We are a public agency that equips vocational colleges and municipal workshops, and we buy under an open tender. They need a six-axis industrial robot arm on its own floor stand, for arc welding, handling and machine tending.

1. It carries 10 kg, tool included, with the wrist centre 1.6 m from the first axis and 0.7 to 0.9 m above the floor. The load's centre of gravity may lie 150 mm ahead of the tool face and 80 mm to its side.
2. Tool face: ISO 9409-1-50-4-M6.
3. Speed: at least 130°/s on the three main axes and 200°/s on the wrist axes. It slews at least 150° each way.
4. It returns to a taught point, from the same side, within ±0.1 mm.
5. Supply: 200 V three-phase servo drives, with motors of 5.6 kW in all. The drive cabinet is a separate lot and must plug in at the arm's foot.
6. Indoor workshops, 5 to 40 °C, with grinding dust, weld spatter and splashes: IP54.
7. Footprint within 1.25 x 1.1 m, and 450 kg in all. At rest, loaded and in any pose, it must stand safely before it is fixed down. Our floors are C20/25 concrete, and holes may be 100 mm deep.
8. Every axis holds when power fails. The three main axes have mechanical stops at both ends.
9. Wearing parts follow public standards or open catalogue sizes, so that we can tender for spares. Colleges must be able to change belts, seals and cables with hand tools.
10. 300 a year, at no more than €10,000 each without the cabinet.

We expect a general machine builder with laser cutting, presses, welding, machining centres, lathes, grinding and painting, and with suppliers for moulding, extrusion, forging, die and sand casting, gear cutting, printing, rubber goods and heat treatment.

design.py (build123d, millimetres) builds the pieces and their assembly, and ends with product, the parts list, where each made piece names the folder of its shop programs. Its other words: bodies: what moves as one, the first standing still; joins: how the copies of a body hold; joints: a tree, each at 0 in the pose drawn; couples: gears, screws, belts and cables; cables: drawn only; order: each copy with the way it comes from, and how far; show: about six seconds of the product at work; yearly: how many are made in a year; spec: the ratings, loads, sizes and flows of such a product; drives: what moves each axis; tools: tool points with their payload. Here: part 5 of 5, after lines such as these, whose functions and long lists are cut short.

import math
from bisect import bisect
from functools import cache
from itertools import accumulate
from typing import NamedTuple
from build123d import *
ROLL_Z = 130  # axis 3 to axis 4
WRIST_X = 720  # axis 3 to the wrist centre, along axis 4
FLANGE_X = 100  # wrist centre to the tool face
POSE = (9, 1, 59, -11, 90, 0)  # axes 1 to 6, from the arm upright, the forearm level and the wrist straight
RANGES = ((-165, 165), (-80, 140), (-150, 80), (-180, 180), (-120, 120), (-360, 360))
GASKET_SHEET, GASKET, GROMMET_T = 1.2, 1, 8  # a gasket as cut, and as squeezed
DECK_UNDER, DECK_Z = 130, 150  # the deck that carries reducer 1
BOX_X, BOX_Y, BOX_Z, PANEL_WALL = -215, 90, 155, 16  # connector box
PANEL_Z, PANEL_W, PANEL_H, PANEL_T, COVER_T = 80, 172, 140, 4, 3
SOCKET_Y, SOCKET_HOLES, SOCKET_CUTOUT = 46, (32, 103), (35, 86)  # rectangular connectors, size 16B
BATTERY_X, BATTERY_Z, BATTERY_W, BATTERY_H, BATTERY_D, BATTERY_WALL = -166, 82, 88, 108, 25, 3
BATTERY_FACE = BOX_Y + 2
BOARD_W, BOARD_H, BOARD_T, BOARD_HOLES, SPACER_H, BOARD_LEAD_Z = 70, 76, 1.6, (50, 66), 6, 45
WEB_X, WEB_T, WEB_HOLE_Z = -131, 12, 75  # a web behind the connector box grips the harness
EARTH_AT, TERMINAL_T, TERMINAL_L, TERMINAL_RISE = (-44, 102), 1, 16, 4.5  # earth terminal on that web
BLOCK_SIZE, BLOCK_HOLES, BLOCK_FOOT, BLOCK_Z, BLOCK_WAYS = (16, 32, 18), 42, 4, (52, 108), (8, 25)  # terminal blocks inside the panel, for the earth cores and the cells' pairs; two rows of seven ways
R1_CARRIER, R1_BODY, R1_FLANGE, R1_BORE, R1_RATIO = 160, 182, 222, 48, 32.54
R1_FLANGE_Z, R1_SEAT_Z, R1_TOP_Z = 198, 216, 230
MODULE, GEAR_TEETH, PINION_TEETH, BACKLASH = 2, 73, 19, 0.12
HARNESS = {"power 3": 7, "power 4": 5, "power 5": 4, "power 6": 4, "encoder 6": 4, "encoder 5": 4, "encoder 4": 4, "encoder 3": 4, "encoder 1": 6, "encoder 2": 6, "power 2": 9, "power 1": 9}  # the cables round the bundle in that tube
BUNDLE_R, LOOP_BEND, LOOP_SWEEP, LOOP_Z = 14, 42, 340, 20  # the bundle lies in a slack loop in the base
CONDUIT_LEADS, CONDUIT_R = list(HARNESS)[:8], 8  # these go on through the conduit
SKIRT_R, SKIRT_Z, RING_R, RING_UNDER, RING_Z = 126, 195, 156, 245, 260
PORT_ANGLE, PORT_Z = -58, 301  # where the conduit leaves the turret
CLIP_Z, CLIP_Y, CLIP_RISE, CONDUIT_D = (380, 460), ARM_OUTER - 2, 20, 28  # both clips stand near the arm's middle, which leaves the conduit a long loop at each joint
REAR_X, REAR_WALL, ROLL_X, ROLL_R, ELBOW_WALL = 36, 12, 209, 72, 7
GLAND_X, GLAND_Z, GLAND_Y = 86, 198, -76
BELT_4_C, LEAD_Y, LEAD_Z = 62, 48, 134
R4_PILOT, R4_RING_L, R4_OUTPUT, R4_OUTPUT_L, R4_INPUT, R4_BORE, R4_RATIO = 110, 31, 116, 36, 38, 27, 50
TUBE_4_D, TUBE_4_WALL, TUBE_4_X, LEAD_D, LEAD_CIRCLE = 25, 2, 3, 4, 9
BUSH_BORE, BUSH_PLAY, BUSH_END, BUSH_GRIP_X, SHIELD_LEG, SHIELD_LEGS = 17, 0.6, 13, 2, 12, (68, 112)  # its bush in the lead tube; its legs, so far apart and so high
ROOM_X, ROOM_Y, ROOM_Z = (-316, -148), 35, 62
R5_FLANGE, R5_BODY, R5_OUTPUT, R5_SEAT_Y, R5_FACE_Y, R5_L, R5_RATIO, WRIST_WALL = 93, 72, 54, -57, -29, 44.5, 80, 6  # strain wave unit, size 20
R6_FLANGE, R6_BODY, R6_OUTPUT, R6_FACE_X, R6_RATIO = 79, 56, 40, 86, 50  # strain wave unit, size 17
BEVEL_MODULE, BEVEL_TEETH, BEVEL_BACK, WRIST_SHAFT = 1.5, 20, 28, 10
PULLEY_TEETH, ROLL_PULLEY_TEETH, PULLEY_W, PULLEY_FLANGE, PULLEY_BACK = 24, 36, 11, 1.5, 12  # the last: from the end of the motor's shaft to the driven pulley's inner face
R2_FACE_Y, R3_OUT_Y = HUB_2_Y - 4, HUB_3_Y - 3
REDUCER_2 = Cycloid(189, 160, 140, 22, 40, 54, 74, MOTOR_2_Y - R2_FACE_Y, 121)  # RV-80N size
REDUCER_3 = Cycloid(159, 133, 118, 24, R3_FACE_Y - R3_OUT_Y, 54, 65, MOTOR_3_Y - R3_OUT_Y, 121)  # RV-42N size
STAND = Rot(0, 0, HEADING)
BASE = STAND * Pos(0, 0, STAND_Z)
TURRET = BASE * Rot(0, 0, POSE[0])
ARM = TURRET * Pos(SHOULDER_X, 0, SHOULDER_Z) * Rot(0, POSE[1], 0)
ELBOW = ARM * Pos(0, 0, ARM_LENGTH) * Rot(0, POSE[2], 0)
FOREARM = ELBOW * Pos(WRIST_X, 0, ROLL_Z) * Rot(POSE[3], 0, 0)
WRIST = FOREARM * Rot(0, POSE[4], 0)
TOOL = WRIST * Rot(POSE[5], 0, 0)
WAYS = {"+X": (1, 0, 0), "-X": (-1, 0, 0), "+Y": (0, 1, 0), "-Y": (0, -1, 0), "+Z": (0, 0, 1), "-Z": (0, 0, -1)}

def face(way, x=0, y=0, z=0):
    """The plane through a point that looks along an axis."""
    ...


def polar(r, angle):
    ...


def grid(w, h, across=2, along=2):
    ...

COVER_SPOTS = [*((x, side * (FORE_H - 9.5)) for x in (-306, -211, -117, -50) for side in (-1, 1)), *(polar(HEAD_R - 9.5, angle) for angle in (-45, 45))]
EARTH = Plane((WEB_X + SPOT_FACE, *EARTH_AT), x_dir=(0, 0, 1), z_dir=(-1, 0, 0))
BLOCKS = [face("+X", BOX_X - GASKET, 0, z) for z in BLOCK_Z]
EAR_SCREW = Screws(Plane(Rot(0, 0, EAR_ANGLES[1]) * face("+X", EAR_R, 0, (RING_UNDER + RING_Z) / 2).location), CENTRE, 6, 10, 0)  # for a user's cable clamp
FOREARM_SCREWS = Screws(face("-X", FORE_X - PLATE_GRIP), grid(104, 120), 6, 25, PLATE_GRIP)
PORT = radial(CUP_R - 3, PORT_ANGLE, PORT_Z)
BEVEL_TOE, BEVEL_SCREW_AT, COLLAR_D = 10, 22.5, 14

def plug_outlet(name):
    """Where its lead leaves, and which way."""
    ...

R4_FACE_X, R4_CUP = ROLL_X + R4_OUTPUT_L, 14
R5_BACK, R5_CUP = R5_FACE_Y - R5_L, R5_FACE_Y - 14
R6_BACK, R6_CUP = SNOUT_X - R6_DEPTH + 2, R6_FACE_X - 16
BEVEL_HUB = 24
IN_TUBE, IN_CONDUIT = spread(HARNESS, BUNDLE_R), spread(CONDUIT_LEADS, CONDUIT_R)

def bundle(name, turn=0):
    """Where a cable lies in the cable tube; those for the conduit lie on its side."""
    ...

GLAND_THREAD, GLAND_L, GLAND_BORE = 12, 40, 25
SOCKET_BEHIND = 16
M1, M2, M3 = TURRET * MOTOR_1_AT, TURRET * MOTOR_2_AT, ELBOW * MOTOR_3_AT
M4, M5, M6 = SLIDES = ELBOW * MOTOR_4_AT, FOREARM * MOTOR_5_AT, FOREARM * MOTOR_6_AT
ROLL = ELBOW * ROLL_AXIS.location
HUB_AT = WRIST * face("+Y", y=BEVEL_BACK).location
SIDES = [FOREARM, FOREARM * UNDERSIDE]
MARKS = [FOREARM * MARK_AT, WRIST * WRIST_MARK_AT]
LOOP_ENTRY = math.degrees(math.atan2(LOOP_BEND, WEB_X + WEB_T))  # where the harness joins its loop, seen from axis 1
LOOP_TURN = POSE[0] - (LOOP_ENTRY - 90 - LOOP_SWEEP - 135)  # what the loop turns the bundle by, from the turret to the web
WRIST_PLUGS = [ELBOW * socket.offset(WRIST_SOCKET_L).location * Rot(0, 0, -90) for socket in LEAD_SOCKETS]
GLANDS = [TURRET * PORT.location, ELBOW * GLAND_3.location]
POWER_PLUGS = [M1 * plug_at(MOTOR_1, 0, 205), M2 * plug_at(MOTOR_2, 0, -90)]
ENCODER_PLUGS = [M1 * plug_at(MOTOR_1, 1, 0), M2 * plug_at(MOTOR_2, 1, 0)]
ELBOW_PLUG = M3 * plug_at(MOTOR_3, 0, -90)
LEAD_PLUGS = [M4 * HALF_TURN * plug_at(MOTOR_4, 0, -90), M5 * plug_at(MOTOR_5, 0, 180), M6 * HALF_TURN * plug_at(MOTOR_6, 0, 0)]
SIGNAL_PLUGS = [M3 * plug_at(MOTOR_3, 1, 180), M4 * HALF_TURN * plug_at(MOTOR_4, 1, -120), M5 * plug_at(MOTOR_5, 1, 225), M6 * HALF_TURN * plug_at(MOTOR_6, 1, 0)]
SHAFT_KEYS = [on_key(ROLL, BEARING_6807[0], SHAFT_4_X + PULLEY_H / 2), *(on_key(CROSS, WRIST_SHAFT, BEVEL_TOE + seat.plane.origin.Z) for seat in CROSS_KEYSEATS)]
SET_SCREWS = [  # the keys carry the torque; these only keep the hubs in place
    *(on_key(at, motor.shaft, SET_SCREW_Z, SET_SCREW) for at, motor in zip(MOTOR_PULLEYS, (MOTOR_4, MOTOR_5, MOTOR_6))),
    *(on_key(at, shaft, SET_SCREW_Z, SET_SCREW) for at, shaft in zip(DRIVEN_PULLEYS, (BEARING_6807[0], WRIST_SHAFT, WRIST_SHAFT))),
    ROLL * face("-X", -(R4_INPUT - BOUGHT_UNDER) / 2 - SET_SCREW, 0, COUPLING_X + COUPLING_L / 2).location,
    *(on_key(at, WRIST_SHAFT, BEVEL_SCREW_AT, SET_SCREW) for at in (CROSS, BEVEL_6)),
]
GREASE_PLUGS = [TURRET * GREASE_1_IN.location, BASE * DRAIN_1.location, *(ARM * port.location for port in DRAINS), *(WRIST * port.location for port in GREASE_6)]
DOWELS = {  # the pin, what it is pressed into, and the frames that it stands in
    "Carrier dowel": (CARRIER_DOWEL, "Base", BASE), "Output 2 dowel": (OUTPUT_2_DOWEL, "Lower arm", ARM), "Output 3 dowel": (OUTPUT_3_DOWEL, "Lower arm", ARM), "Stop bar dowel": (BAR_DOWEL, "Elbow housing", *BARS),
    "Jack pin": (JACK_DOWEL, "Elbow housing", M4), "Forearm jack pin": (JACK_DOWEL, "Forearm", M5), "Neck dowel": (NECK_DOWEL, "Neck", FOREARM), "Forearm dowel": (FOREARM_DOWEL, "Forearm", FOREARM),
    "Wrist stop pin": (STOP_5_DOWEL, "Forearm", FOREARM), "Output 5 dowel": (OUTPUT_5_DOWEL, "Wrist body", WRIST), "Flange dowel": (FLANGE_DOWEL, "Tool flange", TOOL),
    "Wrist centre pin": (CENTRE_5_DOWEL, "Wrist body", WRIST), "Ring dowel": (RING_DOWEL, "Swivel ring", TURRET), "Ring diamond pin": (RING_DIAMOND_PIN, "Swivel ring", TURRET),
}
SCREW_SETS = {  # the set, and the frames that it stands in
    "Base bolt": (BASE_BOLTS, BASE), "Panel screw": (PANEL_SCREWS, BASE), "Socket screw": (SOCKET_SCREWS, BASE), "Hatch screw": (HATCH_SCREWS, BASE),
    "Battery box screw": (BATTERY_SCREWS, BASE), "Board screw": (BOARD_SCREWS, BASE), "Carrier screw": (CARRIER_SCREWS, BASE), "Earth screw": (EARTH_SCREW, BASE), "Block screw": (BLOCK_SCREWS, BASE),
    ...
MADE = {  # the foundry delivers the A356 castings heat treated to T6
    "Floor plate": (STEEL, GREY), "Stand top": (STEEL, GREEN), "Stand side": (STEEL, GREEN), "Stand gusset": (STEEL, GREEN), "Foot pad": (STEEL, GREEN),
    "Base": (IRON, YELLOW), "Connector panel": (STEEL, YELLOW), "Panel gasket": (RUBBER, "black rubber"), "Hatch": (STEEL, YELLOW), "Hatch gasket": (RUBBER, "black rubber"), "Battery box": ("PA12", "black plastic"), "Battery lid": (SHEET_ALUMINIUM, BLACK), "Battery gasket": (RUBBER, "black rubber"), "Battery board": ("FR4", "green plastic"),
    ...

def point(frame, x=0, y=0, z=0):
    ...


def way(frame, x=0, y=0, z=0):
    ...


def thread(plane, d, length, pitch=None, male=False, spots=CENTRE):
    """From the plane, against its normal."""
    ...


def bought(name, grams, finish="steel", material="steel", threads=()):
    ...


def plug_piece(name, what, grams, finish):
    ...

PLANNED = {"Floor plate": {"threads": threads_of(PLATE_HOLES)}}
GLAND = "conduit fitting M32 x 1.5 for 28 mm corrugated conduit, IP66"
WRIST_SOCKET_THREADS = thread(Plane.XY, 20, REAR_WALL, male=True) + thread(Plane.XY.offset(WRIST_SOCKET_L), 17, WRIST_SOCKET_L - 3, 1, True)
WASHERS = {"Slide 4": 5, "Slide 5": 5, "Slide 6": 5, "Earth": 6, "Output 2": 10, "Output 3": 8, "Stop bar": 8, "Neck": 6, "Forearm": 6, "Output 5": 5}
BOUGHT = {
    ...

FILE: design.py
    "Wrist plug": plug_piece("Wrist plug", "angled keyed screened signal plug M17, 17-pole, 63 V 3 A", 50, "#9a9da3 paint"),
    "Wrist power plug": plug_piece("Wrist plug", "angled keyed screened power plug M17, 12-pole, 250 V 6 A", 50, "#9a9da3 paint"),
    "Wrist socket": bought("keyed bulkhead socket M17 with M20 x 1.5 neck and front-loaded 17-pole insert, 63 V 3 A", 30, "#9a9da3 paint", "zinc", WRIST_SOCKET_THREADS),
    "Wrist power socket": bought("keyed bulkhead socket M17 with M20 x 1.5 neck and front-loaded 12-pole insert, 250 V 6 A", 30, "#9a9da3 paint", "zinc", WRIST_SOCKET_THREADS),
    "Turret gland": bought(GLAND, 35, "black plastic", "PA6", thread(Plane.XY, 32, GLAND_THREAD, male=True)),
    "Elbow gland": bought(GLAND, 35, "#66727f plastic", "PA6", thread(Plane.XY, 32, GLAND_THREAD, male=True)),
    "Conduit clip": bought("conduit holder for 28 mm corrugated conduit", 18, "black plastic", "PA6"),
    "Mitre gear": bought("mitre gear, module 1.5, 20 teeth, bore 10 with keyway, hardened", 50, threads=thread(face("+X", BEVEL_HUB / 2, 0, BEVEL_SCREW_AT), 4, (BEVEL_HUB - WRIST_SHAFT) / 2)),
}
COUNTS = {
    **{name: len(screws.spots) * len(frames) for name, (screws, *frames) in SCREW_SETS.items()},
    **dict.fromkeys(("Stand side", "Stand gusset", "Foot pad", "Stud", "Stud washer", "Stud nut", "Base washer", "Board spacer"), 4),
    **{name: len(frames) for name, (dowel, host, *frames) in DOWELS.items()},
    **dict.fromkeys(("Battery gasket", "Sleeve gasket", "Hub ring", "Shoulder pin", "Power plug", "Encoder plug", "Shoulder buffer", "Motor ring 130", "Conduit clip", "Cover gasket", "Belt cover", "Access gasket", "Access plate", "Cross bearing inner", "Cross bearing outer", "Stop bar"), 2),
}
COUNTS |= {f"{name} washer": COUNTS[f"{name} screw"] for name in WASHERS}

def each(*names):
    """All copies of these pieces; a name with its number stands for that copy."""
    return [copy for name in names for copy in ([name] if name.rpartition("-")[2].isdigit() else [f"{name}-{k + 1}" for k in range(COUNTS.get(name, 1))])]


def some(name, first, last):
    return [f"{name}-{k}" for k in range(first, last + 1)]


def housings(axis):
    return [name for part in ("stator", "brake", "encoder", "seal") if (name := f"Motor {axis} {part}") in BOUGHT]


BODIES = {
    "base": each("Floor plate"),
    "turret": each("Swivel ring", "Turret", "Reducer 1 case", "Case ring 1", "Case 1 screw", "Stop dog", "Dog screw", "Ring dowel", "Ring diamond pin", "Tube seal", "Harness grommet-1", *housings(1), "Motor 1 screw", "Reducer 2 case", "Case ring 2", "Case 2 screw", *housings(2), "Motor 2 screw",
                   "Motor ring 130", "Power plug", "Encoder plug", "Shoulder pin", "Shoulder buffer", "Grease plug-1", "Grease nipple-1", "Turret gland", "Gland insert-1", "Ear screw"),
    "centre gear": each("Centre gear", "Reducer 1 input", "Gear screw"),
    "rotor 1": each("Motor 1 rotor", "Pinion", "Pinion screw"),
    "rotor 2": each("Motor 2 rotor", "Reducer 2 input", "Input 2 screw"),
    "lower arm": each("Lower arm", "Hub ring", "Reducer 2 output", "Output 2 washer", "Output 2 screw", "Reducer 3 output", "Output 3 washer", "Output 3 screw", "Shoulder cap", "Shoulder cap screw", "Elbow cap", "Elbow cap screw", "Conduit clip", "Clip screw", "Stop pin", "Elbow buffer", "Output 2 dowel", "Output 3 dowel", "Grease plug-3", "Grease plug-4"),
    "elbow": each("Elbow housing", "Reducer 3 case", "Case ring 3", "Case 3 screw", *housings(3), "Motor ring 80", "Motor 3 screw", "Sleeve gasket", "Elbow sleeve", "Sleeve screw", "Elbow lid", "Lid screw", "Elbow gland", "Wrist socket", "Wrist plug", "Hood gasket", "Elbow hood", "Hood screw", "Grease nipple-2",
                  "Elbow plug", "Wrist power socket", "Wrist power plug", "Stop bar", "Stop bar dowel", "Stop bar washer", "Stop bar screw", "Shaft guard", "Gland insert-2", "Lead guard", "Guard grommet", "Guard screw",
                  "Reducer 4 case", "Case 4 screw", "Roll bearing outer", *housings(4), "Motor 4 screw", "Motor plate 60-1", "Jack screw-1", "Jack nut-1", "Jack pin", "Slide 4 washer", "Slide 4 screw", "Belt 4", "Lead plug-1", *some("Signal plug", 1, 2)),
    "rotor 3": each("Motor 3 rotor", "Reducer 3 input", "Input 3 screw"),
    "roll shaft": each("Roll shaft", "Reducer 4 input", "Roll bearing inner", "Roll pulley", "Shaft key-1", "Set screw-4", "Set screw-7"),
    "rotor 4": each("Motor 4 rotor", "Pulley 14-1", "Set screw-1"),
    "forearm": each("Forearm", "Neck", "Neck screw", "Forearm screw", "Lead grommet", "Reducer 4 output", "Lead tube", *housings(5), "Motor 5 screw", "Motor plate 60-2", "Slide 5 washer", "Slide 5 screw", *housings(6), "Motor 6 screw", "Motor plate 40", "Slide 6 washer", "Slide 6 screw",
                    *some("Jack screw", 2, 3), *some("Jack nut", 2, 3), *some("Lead plug", 2, 3), *some("Signal plug", 3, 4), "Belt 5", "Belt 6", "Cover gasket", "Belt cover", "Cover screw", "Access gasket", "Access plate", "Access screw", "Zero block-1", *some("Zero block screw", 1, 2),
                    "Fork buffer", "Reducer 5 case", "Case 5 screw", "Wrist bearing outer", "Neck dowel", "Neck washer", "Forearm dowel", "Forearm washer", "Forearm jack pin", "Wrist stop pin"),
    "input 5": each("Reducer 5 input", "Pulley 10-1", "Set screw-5"),
    "rotor 5": each("Motor 5 rotor", "Pulley 14-2", "Set screw-2"),
    "wrist": each("Wrist body", "Reducer 5 output", "Output 5 dowel", "Wrist centre pin", "Output 5 washer", "Output 5 screw", "Wrist hub", "Hub screw", "Cross seal", "Grease plug-5", "Grease plug-6", "Wrist bearing inner", "Cross bearing outer", "Reducer 6 case", "Case 6 screw", "Zero block-2", *some("Zero block screw", 3, 4)),
    "input 6": each("Reducer 6 input", "Mitre gear-2", "Set screw-9"),
    "cross shaft": each("Cross shaft", "Cross bearing inner", *some("Shaft key", 2, 3), "Mitre gear-1", "Set screw-8", "Pulley 10-2", "Set screw-6"),
    "rotor 6": each("Motor 6 rotor", "Pulley 8", "Set screw-3"),
    "flange": each("Tool flange", "Reducer 6 output", "Flange dowel", "Flange screw"),
}
X, Y, Z, NX, NY, NZ = (WAYS[name] for name in ("+X", "+Y", "+Z", "-X", "-Y", "-Z"))


def hinge(moves, on, frame, axis, number=None):
    joint = {"name": f"axis {number}" if number else moves, "type": "hinge", "on": on, "moves": moves, "at": point(frame), "axis": way(frame, *axis)}
    return {**joint, "range": [end - POSE[number - 1] for end in RANGES[number - 1]]} if number else joint


def reduced(axis, follows, ratio, output="output"):
    return {"follows": follows, "drive": f"axis {axis}", "ratio": ratio, "between": [f"Reducer {axis} input-1", f"Reducer {axis} {output}-1"], "unit": True}


def drive(axis, motor_torque, ratio, efficiency, peak, speed, **more):
    """Rated: the motor's torque through its gearing. Peak: three times that, or what the reducer bears in speeding up, whichever is less."""
    return {"joint": f"axis {axis}", "by": [f"Motor {axis} stator-1", f"Motor {axis} rotor-1"], "rated": round(motor_torque * ratio * efficiency), "peak": peak, "speed": speed, "brake": True, **more}


def put(frame, direction, travel, *names):
    return {"put": [copy for name in names for copy in ([name] if name[0] == "@" else each(name))], "from": way(frame, *direction), "travel": travel}


def put_by(frame, name, *moves):
    """By several straight moves, from its place outward."""
    return {"put": [name], "path": [[round(v * Vector(move).length, 3) for v in way(frame, *move)] for move in moves]}


def group(name, first, *steps):
    return {"group": name, "steps": [{"put": [copy for piece in first for copy in ([piece] if piece[0] == "@" else each(piece))]}, *steps]}


def motor_parts(axis):
    return [*housings(axis), f"Motor {axis} rotor"]


def reducer_parts(axis, output="output"):
    return [f"Reducer {axis} {part}" for part in ("case", output, "input")]


def belt_motor(axis, at, plate, pulley_number):
    """A motor on its sliding plate, with the jack screw."""
    return group(f"motor {axis}", motor_parts(axis), put(at, Z, 40, plate), put(at, NZ, 130, f"Motor {axis} screw"),
                 put(at, X, 10, f"Jack nut-{pulley_number}"), put(at, X, 25, f"Jack screw-{pulley_number}"))


def belt_drive(axis, at, driven, driving):
    k = axis - 3
    return [put(at, Z, 150, f"@motor {axis}"), put(at, Z, 20, f"Slide {axis} washer"), put(at, Z, 30, f"Slide {axis} screw"), put(at, Z, 20, driven), put(SET_SCREWS[k + 2], Z, 20, f"Set screw-{k + 3}"),
            put(at, Z, 20, driving), put(SET_SCREWS[k - 1], Z, 20, f"Set screw-{k}"), {"put": each(f"Belt {axis}"), "in_place": "wound"}]


def plugged(name, places, first):
    return [put(place, Z, 8 if name in ("Lead plug", "Signal plug") else 18, f"{name}-{first + k}") for k, place in enumerate(places)]


# Where the steps can't say what the fitter does:
# - the input gears of reducers 2 and 3 are screwed to their motors first, and go in and out with them; here they go in with their reducers
# - a belt is endless: it is slipped over its pulleys with the motor slid in, then tensioned by the jack screw
# - cables are drawn in and their grommets closed round them before the covers go on, and the reducers and the mitre pair's chamber are filled with grease; neither has a step
ORDER = [
    group("stand", ["Stand top"], *(put(STAND, NZ, 320, f"Stand side-{k}") for k in (1, 2, 3, 4)), put(STAND, NZ, 320, "Stand gusset"), put(STAND, NZ, 30, "Foot pad"), put(STAND, Z, 30, "Base dowel", "Base diamond pin")),
    group("reducer 1", reducer_parts(1, "carrier"), put(BASE, Z, 30, "Case ring 1"), put(BASE, Z, 30, "Centre gear"), put(BASE, Z, 30, "Gear screw")),
    group("ring", ["Swivel ring"], put(BASE, NZ, 70, "Stop dog"), put(BASE, Z, 30, "Dog screw"), put(BASE, Z, 20, "Ring dowel", "Ring diamond pin"), put(GREASE_PLUGS[0], Z, 15, "Grease plug-1"), put(TURRET * EAR_SCREW.plane.location, Z, 15, "Ear screw")),
    group("turret", ["Turret"], put(BASE, NZ, 20, "Tube seal"), put(BASE, Z, 90, "Harness grommet-1"), put(TURRET, NY, 95, "Shoulder pin"), put(TURRET, NY, 50, "Shoulder buffer"), put(BASE, NZ, 30, "@ring"), put(BASE, NZ, 80, "@reducer 1"), put(BASE, NZ, 90, "Case 1 screw")),
    group("tube", ["Cable tube"], put(BASE, Z, 130, "Tube ring")),
    group("foot", ["Base"], put(BASE, NX, 100, "Harness grommet-2", "Earth lug"), put(BASE, NX, 100, "Earth washer"), put(BASE, NX, 100, "Earth screw"), put(BASE, Z, 60, "@tube"), put(BASE, Z, 50, "Buffer pin-1"), put(BASE, Z, 50, "Base buffer"),
          put(BASE, Z, 60, "Carrier dowel", "Drain ring"), put(GREASE_PLUGS[1], Z, 15, "Grease plug-2"),
          put(BASE, Y, 15, "Board spacer"), put(BASE, Y, 15, "Battery board"), put(BASE, Y, 15, "Board screw"),
          put(BASE, Y, 30, "Battery gasket-1"), put(BASE, Y, 30, "Battery box"), put(BASE, Y, 10, "Battery gasket-2"), put(BASE, Y, 10, "Battery lid"), put(BASE, Y, 50, "Battery box screw"), put(BASE, Z, 150, "@turret"), put(BASE, NZ, 180, "Carrier screw")),
    group("panel", ["Connector panel"], put(BASE, NX, 30, "Power socket", "Encoder socket"), put(BASE, NX, 40, "Socket screw"), put(BASE, X, 30, "Earth block", "Cell block"), put(BASE, X, 30, "Block screw")),
    group("motor 1", motor_parts(1), put(M1, Z, 50, "Motor ring 130-1"), put(M1, Z, 50, "Pinion"), put(M1, Z, 70, "Pinion screw")),
    group("motor 2", motor_parts(2), put(M2, Z, 50, "Motor ring 130-2")),
    group("motor 3", motor_parts(3), put(M3, Z, 40, "Motor ring 80")),
    group("reducer 2", reducer_parts(2), put(TURRET, Y, 110, "Case ring 2")),
    group("reducer 3", reducer_parts(3), put(ELBOW, Y, 90, "Case ring 3")),
    group("reducer 4", reducer_parts(4), put(ROLL, NZ, 30, "Roll shaft"), put(SET_SCREWS[6], Z, 15, "Set screw-7"), put(ROLL, Z, 240, "Lead tube")),
    belt_motor(4, M4, "Motor plate 60-1", 1), belt_motor(5, M5, "Motor plate 60-2", 2), belt_motor(6, M6, "Motor plate 40", 3),
    group("motor 4 wired", ["@motor 4"], *plugged("Lead plug", LEAD_PLUGS[:1], 1), *plugged("Signal plug", SIGNAL_PLUGS[1:2], 2)),
    group("arm", ["Lower arm"], put(ARM, Y, 70, "Stop pin"), put(ARM, Y, 95, "Elbow buffer"), put(ARM, Y, 35, "Output 2 dowel", "Output 3 dowel"), put(ARM, Y, 10, "Hub ring")),
    group("elbow", ["Elbow housing"], put(ELBOW, NX, 25, "Jack pin"), put(ELBOW, NX, 25, "Wrist socket", "Wrist power socket"), put(ELBOW, NY, 90, "@reducer 3"), put(ELBOW, NY, 60, "Case 3 screw"),
          put(ELBOW, NY, 20, "Stop bar dowel"), put(ELBOW, NY, 25, "Stop bar"), put(ELBOW, NY, 10, "Stop bar washer"), put(ELBOW, NY, 50, "Stop bar screw"),
          put(ELBOW, Y, 120, "@motor 3"), put(ELBOW, Y, 180, "Motor 3 screw"), put(ELBOW, NY, 110, "Input 3 screw"), *plugged("Elbow plug", [ELBOW_PLUG], 1), *plugged("Signal plug", SIGNAL_PLUGS[:1], 1),
          put(ELBOW, X, 210, "@reducer 4"), put(ELBOW, X, 45, "Case 4 screw"), put(ELBOW, NX, 170, "Shaft guard"), put(ELBOW, NX, 45, "Roll bearing inner", "Roll bearing outer"), put(SHAFT_KEYS[0], Z, 5, "Shaft key-1"),
          put(M4, Z, 150, "@motor 4 wired"), *belt_drive(4, M4, "Roll pulley", "Pulley 14-1")[1:], put(ELBOW, NY, 20, "Elbow gland"), put(ELBOW, NY, 45, "Gland insert-2"), put(ELBOW, NX, 15, "Grease nipple-2")),
    group("reducer 6", reducer_parts(6), put(WRIST, NX, 25, "Mitre gear-2"), put(SET_SCREWS[8], Z, 15, "Set screw-9")),
    group("cross shaft", ["Cross shaft"], put(WRIST, NY, 55, "Cross bearing inner-2", "Cross bearing outer-2")),
    group("hub", ["Wrist hub"], put(WRIST, NY, 35, "Wrist bearing inner", "Wrist bearing outer"), put(WRIST, Y, 55, "@cross shaft"), put(WRIST, Y, 30, "Cross seal"),
          put(WRIST, NY, 35, "Cross bearing inner-1", "Cross bearing outer-1"), put(SHAFT_KEYS[1], Z, 5, *some("Shaft key", 2, 3)), put(WRIST, NY, 25, "Mitre gear-1"), put(SET_SCREWS[7], Z, 15, "Set screw-8")),
    group("wrist", ["Wrist body"], put(WRIST, NY, 25, "Output 5 dowel", "Wrist centre pin"), *(put(GREASE_PLUGS[k], Z, 15, f"Grease plug-{k + 1}") for k in (4, 5))),
    group("flange", ["Tool flange"], put(TOOL, NX, 10, "Flange dowel")),
    group("neck", ["Neck"], put(FOREARM, NX, 15, "Neck dowel")),
    group("forearm", ["Forearm"], put(FOREARM, NX, 20, "Lead grommet", "Forearm dowel"), put(FOREARM, NY, 20, "Forearm jack pin"), put(FOREARM, Y, 15, "Fork buffer"),
          put(FOREARM, X, 140, "@wrist"), put(FOREARM, NY, 40, *reducer_parts(5)), put(FOREARM, NY, 25, "Case 5 screw"), put(FOREARM, Y, 90, "Output 5 washer"), put(FOREARM, Y, 110, "Output 5 screw"), put(FOREARM, Y, 30, "Wrist stop pin"),
          put(WRIST, X, 70, "@reducer 6"), put(WRIST, X, 35, "Case 6 screw"), put(FOREARM, Y, 60, "@hub"), put(FOREARM, Y, 30, "Hub screw"), put(TOOL, X, 15, "@flange"), put(TOOL, X, 25, "Flange screw"),
          *belt_drive(5, M5, "Pulley 10-1", "Pulley 14-2"), *belt_drive(6, M6, "Pulley 10-2", "Pulley 8"),
          *(put_by(FOREARM, f"Lead plug-{k}", (0, 0, 5.5), (x, 0, 0), (0, 0, 50)) for k, x in ((2, -25), (3, 10))), put_by(FOREARM, "Signal plug-3", (0, 0, 5.5), (0, 60, 0)), put_by(FOREARM, "Signal plug-4", (0, 0, 5.5), (0, -50, 0)),
          *(step for k, mark in enumerate(MARKS) for step in (put(mark, Z, 15, f"Zero block-{k + 1}"), put(mark, Z, 20, *some("Zero block screw", 2 * k + 1, 2 * k + 2))))),
    {"put": each("Floor plate")}, put(STAND, Z, 30, "@stand"), put(STAND, Z, 50, "Stud"), put(STAND, Z, 110, "Stud washer"), put(STAND, Z, 110, "Stud nut"),
    put(BASE, Z, 30, "@foot"), put(BASE, Z, 20, "Base washer"), put(BASE, Z, 55, "Base bolt"),
    put(BASE, Z, 110, "@motor 1"), put(BASE, Z, 170, "Motor 1 screw"),
    put(TURRET, NY, 120, "@reducer 2"), put(TURRET, NY, 60, "Case 2 screw"), put(TURRET, Y, 60, "@motor 2"), put(TURRET, Y, 200, "Motor 2 screw"), put(TURRET, NY, 130, "Input 2 screw"),
    put(TURRET, Y, 12, "Grease nipple-1"), put(GLANDS[0], Z, 20, "Turret gland"), put(GLANDS[0], Z, 45, "Gland insert-1"), *plugged("Power plug", POWER_PLUGS, 1), *plugged("Encoder plug", ENCODER_PLUGS, 1),
    put(ARM, NY, 100, "@arm"), put(ARM, NY, 80, "Output 2 washer"), put(ARM, NY, 100, "Output 2 screw"),
    put(ARM, Y, 120, "@elbow"), put(ARM, NY, 60, "Output 3 washer"), put(ARM, NY, 80, "Output 3 screw"), put(ARM, NY, 90, "Grease plug-3", "Grease plug-4"),
    put(ELBOW, X, 30, "@neck"), put(ELBOW, X, 135, "Neck washer"), put(ELBOW, X, 165, "Neck screw"), put(ELBOW, X, 30, "@forearm"),
    *(put_by(FOREARM, f"Forearm {name}-{k + 1}", (-40, 0, 0), (0, u, -v)) for name in ("washer", "screw") for k, (u, v) in enumerate(FOREARM_SCREWS.spots)),
    put(ARM, NY, 15, "Conduit clip"), put(ARM, NY, 45, "Clip screw"), put(ARM, NY, 35, "Shoulder cap", "Elbow cap"), put(ARM, NY, 40, "Shoulder cap screw", "Elbow cap screw"),
    put(ELBOW, Y, 100, "Sleeve gasket-1"), put(ELBOW, Y, 100, "Elbow sleeve"), put(ELBOW, Y, 110, "Sleeve screw"), put(ELBOW, Y, 15, "Sleeve gasket-2"), put(ELBOW, Y, 15, "Elbow lid"), put(ELBOW, Y, 15, "Lid screw"),
    put(ELBOW, NX, 45, "Lead guard"), put(ELBOW, NX, 50, "Guard screw"), put(ELBOW, NX, 20, "Guard grommet"),
    put(ELBOW, NX, 18, "Wrist plug", "Wrist power plug"), put(ELBOW, NX, 65, "Hood gasket"), put(ELBOW, NX, 65, "Elbow hood"), put(ELBOW, NX, 80, "Hood screw"),
    *(step for k, side in enumerate(SIDES) for step in (
        put(side, Y, 20, f"Cover gasket-{k + 1}"), put(side, Y, 20, f"Belt cover-{k + 1}"), put(side, Y, 30, *some("Cover screw", k * len(COVER_SPOTS) + 1, (k + 1) * len(COVER_SPOTS))),
        put(side, Z, 10, f"Access gasket-{k + 1}"), put(side, Z, 10, f"Access plate-{k + 1}"), put(side, Z, 15, *some("Access screw", 6 * k + 1, 6 * k + 6)))),
    put(BASE, NX, 10, "Panel gasket"), put(BASE, NX, 30, "@panel"), put(BASE, NX, 20, "Panel screw"), put(BASE, NY, 10, "Hatch gasket"), put(BASE, NY, 10, "Hatch"), put(BASE, NY, 20, "Hatch screw"),
]


def run(body, frame, d, *corners):
    """A cable's points along straight runs between corners of a link's frame; its bends have a radius of 3.4 diameters."""
    corners = [Vector(corner) for corner in corners]
    ways = [(b - a).normalized() for a, b in zip(corners, corners[1:])]
    points = [(corners[0], ways[0])]
    for corner, before, after in zip(corners[1:], ways, ways[1:]):
        reach = 3.4 * d * math.tan(math.radians(before.get_angle(after)) / 2)
        points += [(corner - before * reach, before), (corner + after * reach, after)]
    points.append((corners[-1], ways[-1]))
    return [[body, point(frame, *at), way(frame, *heading)] for k, (at, heading) in enumerate(points) if k == 0 or (at - points[k - 1][0]).length > 1]


def into(frame, place, name, straight):
    """The last two corners of a lead that ends in a plug."""
    at, heading = (Vector(v) for v in plug_outlet(name))
    return [point(frame.inverse() * place, *(at + heading * length)) for length in (straight, 0)]


def cable(d, *runs):
    return {"d": d, "finish": "black rubber", "through": [spot for points in runs for spot in points]}


SOCKET_X, CONDUIT_SEAT, TRUNK_Z, CORE_D = BOX_X - GASKET - PANEL_T + SOCKET_BEHIND, 12, 312, 2
UNDER_GUARD, HOOD_LOOP_Z = 98, 172  # heights at which leads cross the elbow, and turn under its hood


def loop_bend(frame, side, angle):
    """Frames along a bend of the bundle. side: 90 left, -90 right, 180 up."""
    steps, turn = math.ceil(angle / 45), Rot(0, 0, side) * Pos(LOOP_BEND)
    return [frame * turn * Rot(0, angle * k / steps, 0) * turn.inverse() for k in range(1, steps + 1)]


@cache
def harness_loop():
    """Frames along the bundle, z ahead: it turns aside behind the web, sinks once round the drum, turns in and rises on axis 1."""
    frame = lambda x, y, z, heading, pitch: Pos(x, y, z) * Rot(0, 0, heading) * Rot(0, 90 - pitch, 0)
    near, far = math.hypot(WEB_X + WEB_T, LOOP_BEND) - LOOP_BEND, LOOP_BEND * (1 + math.sqrt(2))
    frames = [frame(WEB_X + WEB_T, 0, WEB_HOLE_Z, 0, 0)]
    frames += loop_bend(frames[0], 90, LOOP_ENTRY - 90)
    for t in (k / 10 for k in range(1, 11)):
        angle, eased = LOOP_ENTRY - LOOP_SWEEP * t, (1 - math.cos(math.pi * t)) / 2
        r = near + (far - near) * eased
        slope = lambda change: math.degrees(math.atan(change * 90 * math.sin(math.pi * t) / (r * LOOP_SWEEP)))
        frames.append(frame(*polar(r, angle), WEB_HOLE_Z + (LOOP_Z - WEB_HOLE_Z) * eased, angle - 90 + slope(far - near), slope(LOOP_Z - WEB_HOLE_Z)))
    frames += loop_bend(frames[-1], -90, 135)
    return frames + loop_bend(frames[-1], 180, 90)


def at_socket(name):
    """y and z at which a cable leaves its socket."""
    u, v = bundle(name, LOOP_TURN)
    return v + (SOCKET_Y - 12) * (-1 if name.startswith("power") else 1), WEB_HOLE_Z - 1.5 * u


def to_block(block, row, number, straight=10):
    v = grid(*BLOCK_WAYS, 1, 7)[number][1]
    return [point(BLOCKS[block].location, row * BLOCK_WAYS[0] / 2, v, BLOCK_SIZE[2] + out) for out in (straight, 0)]


def branches(kind, block, row):
    """The earth core of each power cable, or the cell pair of each encoder cable, from where its sheath ends behind the socket."""
    names = sorted((name for name in HARNESS if name.startswith(kind)), key=lambda name: at_socket(name)[1])
    return [cable(CORE_D, run("base", BASE, CORE_D, (SOCKET_X, *at_socket(name)), (SOCKET_X + 26, *at_socket(name)), *to_block(block, row, k, 20))) for k, name in enumerate(names)]


def from_base(name, *corners):
    """From its socket round the slack loop, up the cable tube and on over the turret. The first corner is the height at which it turns."""
    d, (u, v), high = HARNESS[name], bundle(name, LOOP_TURN), bundle(name)
    pin = at_socket(name)
    loop = [["base", point(BASE * frame, u, v), way(BASE * frame, *Z)] for frame in harness_loop()]
    return cable(d, run("base", BASE, d, (SOCKET_X, *pin), (SOCKET_X + 16, *pin), (WEB_X - 16, v, WEB_HOLE_Z - u), (WEB_X, v, WEB_HOLE_Z - u)), loop,
                 [["base", point(BASE, *bundle(name, POSE[0]), DECK_Z), way(BASE, *Z)]], run("turret", TURRET, d, (*high, RING_Z), (*high, corners[0]), *corners[1:]))


def to_conduit(name):
    """Goes on inside the conduit."""
    ahead, aside = bundle(name, -PORT_ANGLE)
    u, v = polar(CONDUIT_R, 90 + IN_CONDUIT[name])
    return from_base(name, TRUNK_Z - ahead, *(point(PORT.location, *at) for at in ((aside, TRUNK_Z - ahead - PORT_Z, -88), (u, v, -56), (u, v, CONDUIT_SEAT))))


def from_gland(name, z, *corners):
    """Out of the conduit at the elbow and down its wall to that height."""
    u, v = polar(CONDUIT_R, IN_CONDUIT[name])
    return cable(HARNESS[name], run("elbow", ELBOW, HARNESS[name], (GLAND_X + u, GLAND_Y - CONDUIT_SEAT, GLAND_Z + v), (GLAND_X + u, v - LEAD_Y, GLAND_Z + v), (GLAND_X + u, v - LEAD_Y, z), *corners))


def to_socket(side, level, x):
    """The last two corners of a lead that ends in a wrist socket."""
    return [(along, side * (LEAD_Y + 3), LEAD_Z + level * 2.5) for along in (x, REAR_X + REAR_WALL)]


def to_wrist(angle, *corners):
    """From a wrist plug, which is pulled to change belt 4, in a still loop behind the lead guard, through its grommet and along the lead tube."""
    (u, v), inside = polar(LEAD_CIRCLE / 2, angle), polar(LEAD_CIRCLE / 2, angle - POSE[3])
    x, y, z = into(ELBOW, WRIST_PLUGS[u > 0], "Wrist plug", 0)[1]
    x += 0.7 * v
    return cable(LEAD_D, run("elbow", ELBOW, LEAD_D, (x, y, z), (x, y, HOOD_LOOP_Z), (x - 5, u, HOOD_LOOP_Z), (x - 5, u, ROLL_Z + v), (BUSH_END, u, ROLL_Z + v)),
                 run("forearm", FOREARM, LEAD_D, (R4_FACE_X - WRIST_X, *inside), (ROOM_X[0] + 11, *inside), *corners))


def power_end(axis, frame, straight=15):
    return into(frame, LEAD_PLUGS[axis - 4], "Lead plug", straight)


def signal_end(axis, frame, straight=15):
    return into(frame, SIGNAL_PLUGS[axis - 3], "Signal plug", straight)


def clipped(z):
    return [["lower arm", point(ARM, 0, CLIP_Y - CLIP_RISE, z + along), way(ARM, *Z)] for along in (-10, 10)]


# The controller stands in a cabinet of its own; two plug-in cables bring it to the base's sockets.
# Supply rails:
#   200 V three-phase, from six servo drives in the cabinet, 6 kVA in all: power socket, one contact a core: nine of 40 A for axes 1 to 3, nine of 10 A for axes 4 to 6
#   24 V DC 4 A, from the cabinet's brake outputs, one for each brake: power socket, twelve contacts of 10 A
#   5 V DC 1 A, from the drives' encoder ports: encoder socket, 24 contacts with the data pairs
#   3.3 V, 0.4 mA, from two 3.6 V cells on the battery board, to the encoders' counters while the 5 V is off: the board's lead feeds the cell block, and each encoder cable's cell pair ends there
#   protective earth: from the power socket's frame by 4 mm2 to the lug in the base, and by 4 mm2 to the earth block; from there by a core in each power cable to each motor's case and so to its link
# Motors and brakes (rated / peak current, cores), each on the drive and brake output of its axis:
#   1: 9 / 27 A and 2: 13 / 32 A, 4 x 1.5 + 2 x 0.5 mm2, to the 46 A power plugs     3: 5.5 / 17 A, 0.75 mm2, by the conduit to the 20 A elbow plug
#   4: 2.6 / 8 A, 0.5 mm2, by the conduit to an 8 A lead plug     5: 1.5 / 4.6 A and 6: 1.1 / 3.3 A, 0.3 mm2, by the conduit and the 12 poles of the wrist power plug to lead plugs
# Encoders, each on its drive's RS-485 input (data, 5 V and cell: three pairs), by a cable each, in a plug of another size than the motor's power plug; 5 and 6 take 12 of the wrist plug's 17 poles. Each also reports its motor's thermal protector. Screens lie on the plugs' shells.
# Each cable runs uncut from the base to its plug or wrist socket, and is changed alone. Its contacts are crimped on the bench; it is threaded base end first, and they click into the insert, and its earth core or cell pair into its block, before the panel goes on.
# The harness and the wrist leads are robot torsion cable (cores in a slip wrap, PUR sheath), rated for 450 degrees each way in 0.5 m: 900 a metre. Only straight runs count:
#   axis 1, 165 degrees in the 0.21 m under the turret's grommet, 780 a metre if the slack loop takes none; axis 4, 180 degrees in the 0.38 m between guard grommet and lead grommet, 470 a metre.
# An insert in each conduit fitting seals the conduit and takes the leads' weight and pull.
# Stop buttons are on the cabinet and the pendant; their two channels take the drives' torque away and drop the brakes' 24 V. The arm has no fan.
CABLES = [
    *(to_conduit(name) for name in CONDUIT_LEADS),
    from_base("encoder 2", 346, (10, 132, 346), (140, 128, 330), (150, 205, 314), *into(TURRET, ENCODER_PLUGS[1], "Encoder plug", 30)),
    from_base("power 2", 336, (-4, 112, 336), *into(TURRET, POWER_PLUGS[1], "Power plug", 34)),
    from_base("power 1", 356, (-10, -62, 356), (-140, -62, 352), (-178, 10, 305), (-180, 82, 290), *into(TURRET, POWER_PLUGS[0], "Power plug", 24)),
    from_base("encoder 1", 340, (-6, -72, 340), (-146, -74, 338), (-194, 10, 322), (-198, 82, 316), (-203, 102, 400), (-203, 82, 456), *into(TURRET, ENCODER_PLUGS[0], "Encoder plug", 23)),
    cable(4, run("base", BASE, 4, (BATTERY_X, BATTERY_FACE + SPACER_H + 6, BATTERY_Z + 28), (BATTERY_X, BATTERY_FACE + SPACER_H + 6, BATTERY_Z + BOARD_LEAD_Z), (BATTERY_X, 40, BATTERY_Z + BOARD_LEAD_Z), *to_block(1, 0, 6, BATTERY_X - BOX_X + GASKET - BLOCK_SIZE[2]))),  # battery board
    *branches("encoder", 1, 0), *branches("power", 0, -1),
    cable(4, run("base", BASE, 4, (SOCKET_X, -SOCKET_Y - 6, 52), *(point(EARTH.location, -out, 0, TERMINAL_RISE) for out in (50, TERMINAL_L)))),  # protective earth
    cable(4, run("base", BASE, 4, (SOCKET_X, -SOCKET_Y - 6, 40), (SOCKET_X + 26, -SOCKET_Y - 6, 40), *to_block(0, 1, 0, 20))),  # from the socket's second earth screw to the earth block
    cable(CONDUIT_D, run("turret", TURRET, CONDUIT_D, *(point(PORT.location, z=along) for along in (CONDUIT_SEAT, GLAND_L + 104)), (158, -236, 410)), *(clipped(z) for z in CLIP_Z),
          [["lower arm", point(ARM, -28, -224, 715), way(ARM, 0, -0.05, 1)], ["lower arm", point(ARM, 80, -228, 812), way(ARM, 1, 0, -0.1)]], [["elbow", point(GLANDS[1], z=along), way(GLANDS[1], *NZ)] for along in (GLAND_L, CONDUIT_SEAT)]),  # corrugated conduit, with a free loop at axes 2 and 3
    from_gland("power 3", UNDER_GUARD, (92, -8, UNDER_GUARD - 6), (86, 22, 70), *into(ELBOW, ELBOW_PLUG, "Elbow plug", 34)),
    from_gland("encoder 3", UNDER_GUARD - 9, (110, 40, UNDER_GUARD - 9), (100, 44, 50), (76, 92, 52), *signal_end(3, ELBOW, 36)),
    from_gland("power 4", UNDER_GUARD + 2, (78, 38, UNDER_GUARD + 2), *power_end(4, ELBOW, 20)),
    from_gland("encoder 4", UNDER_GUARD - 16, (120, 35, UNDER_GUARD - 16), *signal_end(4, ELBOW, 8)),
    from_gland("power 5", UNDER_GUARD - 4, (74, LEAD_Y + 3, UNDER_GUARD - 4), *to_socket(1, 1, 74)),
    from_gland("power 6", UNDER_GUARD - 9, (68, LEAD_Y + 3, UNDER_GUARD - 9), *to_socket(1, -1, 68)),
    from_gland("encoder 5", LEAD_Z - 2.5, *to_socket(-1, -1, 58)),
    from_gland("encoder 6", LEAD_Z + 2.5, *to_socket(-1, 1, 58)),
    to_wrist(45, (-309, 12, 46), (-255, 2, 46), *power_end(5, FOREARM, 22)),
    to_wrist(135, (-309, 4, 53), (-255, 10, 53), *signal_end(5, FOREARM, 14)),
    to_wrist(315, *power_end(6, FOREARM)),
    to_wrist(225, *signal_end(6, FOREARM)),
]
product = {
    "name": "Six-axis industrial robot arm, 10 kg, on its stand",
    "yearly": 300,
    "pieces": {**{name: {"folder": name.lower().replace(" ", "_"), "material": material, "finish": finish, **PLANNED.get(name, {})} for name, (material, finish) in MADE.items()}, **BOUGHT},
    "bodies": BODIES,
    "joins": [
        # Flange sealant lies between swivel ring and turret and under reducer 4, thread sealant on grease plugs, nipples and glands; it holds nothing and is no join
        # The stand is MIG welded in a jig, with fillets.
        *([f"Stand side-{k}", other, "weld"] for k in (1, 2, 3, 4) for other in ("Stand top-1", f"Stand side-{k % 4 + 1}", f"Stand gusset-{k}", f"Foot pad-{k}")),
        *([f"Stand gusset-{k}", f"Foot pad-{k}", "weld"] for k in (1, 2, 3, 4)),
        *([pin, "Stand top-1", "press"] for pin in each("Base dowel", "Base diamond pin")),
        *([pin, f"{host}-1", "press"] for name, (dowel, host, *frames) in DOWELS.items() for pin in each(name)),
        ["Buffer pin-1", "Base-1", "press"], *([pin, "Turret-1", "press"] for pin in each("Shoulder pin")), ["Stop pin-1", "Lower arm-1", "press"],
        *([bush, pin, "press"] for bush, pin in zip(each("Base buffer", "Shoulder buffer", "Elbow buffer"), each("Buffer pin", "Shoulder pin", "Stop pin"))),
        ["Tube seal-1", "Turret-1", "press"], ["Cross seal-1", "Wrist hub-1", "press"], ["Harness grommet-1", "Turret-1", "press"], ["Harness grommet-2", "Base-1", "press"], ["Lead grommet-1", "Forearm-1", "press"],
        ["Gland insert-1", "Turret gland-1", "press"], ["Gland insert-2", "Elbow gland-1", "press"], ["Guard grommet-1", "Lead guard-1", "press"],
        ["Lead tube-1", "Reducer 4 output-1", "glue"], ["Shaft guard-1", "Elbow housing-1", "glue"],  # with retaining compound
        # Only the bearings' turning rings are pressed; the outer ones slide in their seats.
        ["Roll bearing inner-1", "Roll shaft-1", "press"], ["Wrist bearing inner-1", "Wrist hub-1", "press"], *([race, "Cross shaft-1", "press"] for race in each("Cross bearing inner")),
    ],
    # The ranges are the controller's limits. Axes 1 to 3 have a buffer, and axis 5 a pin in a groove, 1 to 3 degrees beyond each end; axes 4 and 6 have none.
    "joints": [
        hinge("turret", "base", TURRET * Pos(0, 0, R1_FLANGE_Z), Z, 1), hinge("lower arm", "turret", ARM * Pos(0, R2_FACE_Y + 30), Y, 2), hinge("elbow", "lower arm", ELBOW * Pos(0, R3_OUT_Y + 30), Y, 3),
        hinge("forearm", "elbow", ROLL * Pos(0, 0, R4_FACE_X - 12), Z, 4), hinge("wrist", "forearm", WRIST, Y, 5), hinge("flange", "wrist", TOOL * Pos(R6_FACE_X - 8), X, 6),
        hinge("centre gear", "turret", TURRET * Pos(0, 0, R1_SEAT_Z), Z), hinge("rotor 1", "turret", M1, NZ), hinge("rotor 2", "turret", M2, NZ), hinge("rotor 3", "elbow", M3, NZ),
        hinge("roll shaft", "elbow", ROLL * Pos(0, 0, REAR_X), Z), hinge("rotor 4", "elbow", M4, NZ), hinge("input 5", "forearm", FOREARM * Pos(0, R5_BACK), Y), hinge("rotor 5", "forearm", M5, NZ),
        hinge("input 6", "wrist", WRIST * Pos(R6_BACK), X), hinge("cross shaft", "wrist", HUB_AT, Z), hinge("rotor 6", "forearm", M6, Z),
    ],
    "couples": [
        reduced(1, "centre gear", -R1_RATIO, "carrier"), {"follows": "rotor 1", "drive": "centre gear", "ratio": -GEAR_TEETH / PINION_TEETH, "between": ["Pinion-1", "Centre gear-1"]},
        reduced(2, "rotor 2", REDUCER_2.ratio), reduced(3, "rotor 3", -REDUCER_3.ratio),
        reduced(4, "roll shaft", -R4_RATIO), {"follows": "rotor 4", "drive": "roll shaft", "between": ["Pulley 14-1", "Roll pulley-1"], "belt": "Belt 4-1"},
        reduced(5, "input 5", -R5_RATIO), {"follows": "rotor 5", "drive": "input 5", "between": ["Pulley 14-2", "Pulley 10-1"], "belt": "Belt 5-1"},
        reduced(6, "input 6", -R6_RATIO), {"follows": "cross shaft", "drive": "input 6", "ratio": -1, "between": ["Mitre gear-1", "Mitre gear-2"]},
        # belt 6 takes the cross shaft's turn against the forearm, which is its turn in the wrist plus axis 5
        {"follows": "rotor 6", "drive": "cross shaft", "between": ["Pulley 8-1", "Pulley 10-2"], "belt": "Belt 6-1"},
    ],

    # The peaks of axes 1 and 2 are those of an emergency stop; the 2200 N m that then tilt reducer 1 are within its momentary 3528.
    "drives": [
        drive(1, 4.8, R1_RATIO * GEAR_TEETH / PINION_TEETH, 0.78, 1200, 144), drive(2, 7.7, REDUCER_2.ratio, 0.8, 1800, 148), drive(3, 3.2, REDUCER_3.ratio, 0.8, 900, 148),
        drive(4, 1.27, R4_RATIO * ROLL_PULLEY_TEETH / PULLEY_TEETH, 0.72, 200, 225), drive(5, 0.64, R5_RATIO, 0.7, 95, 225), drive(6, 0.32, R6_RATIO, 0.7, 32, 360, **{"with": "axis 5"}),
    ],
    "tools": [{"on": "Tool flange-1", "at": point(TOOL, FLANGE_X), "payload_kg": 10}],
    "cables": CABLES,
    "order": ORDER,
    "show": [
        {"move": {"axis 1": -45, "axis 2": 25, "axis 3": -55, "axis 4": 11, "axis 5": -30}, "seconds": 1.2},
        {"move": {"axis 1": -45, "axis 2": 48, "axis 3": -62, "axis 5": -46, "axis 6": -90}, "seconds": 0.9},
        {"move": {"axis 1": 25, "axis 6": 200}, "seconds": 1.6, "steady": True},
        {"move": {"axis 1": 100, "axis 2": -20, "axis 3": -70, "axis 4": 150, "axis 5": -140, "axis 6": 0}, "seconds": 1.4},
        {"move": {"axis 1": 0, "axis 2": 0, "axis 3": 0, "axis 4": 0, "axis 5": 0}, "seconds": 1.4},
    ],
    # It is drawn as delivered: at rest it stands by the weight of its plate, with a margin of 2.7 at full reach. An emergency stop would lift and slew it, so it is always anchored before it runs, in a guarded cell.
    # The stand's four long studs are the anchors: the floor is marked through the plate's holes and drilled 14 x 85, and each stud is run 80 down through the plate into anchor resin; then its nut is tightened.
    # Anchor loads in an emergency stop: 1140 N m of tilt beyond the weight and 1200 N m of yaw give 0.9 kN of pull and 1 kN of shear a stud. The floor, of C20/25 concrete, must bear 5 kN of each.
    "spec": {"grams": 434000, "volts": 200, "watts": 5600, "ip": 54, "mates": [["Tool flange-1", "PCD 50"]]},
}
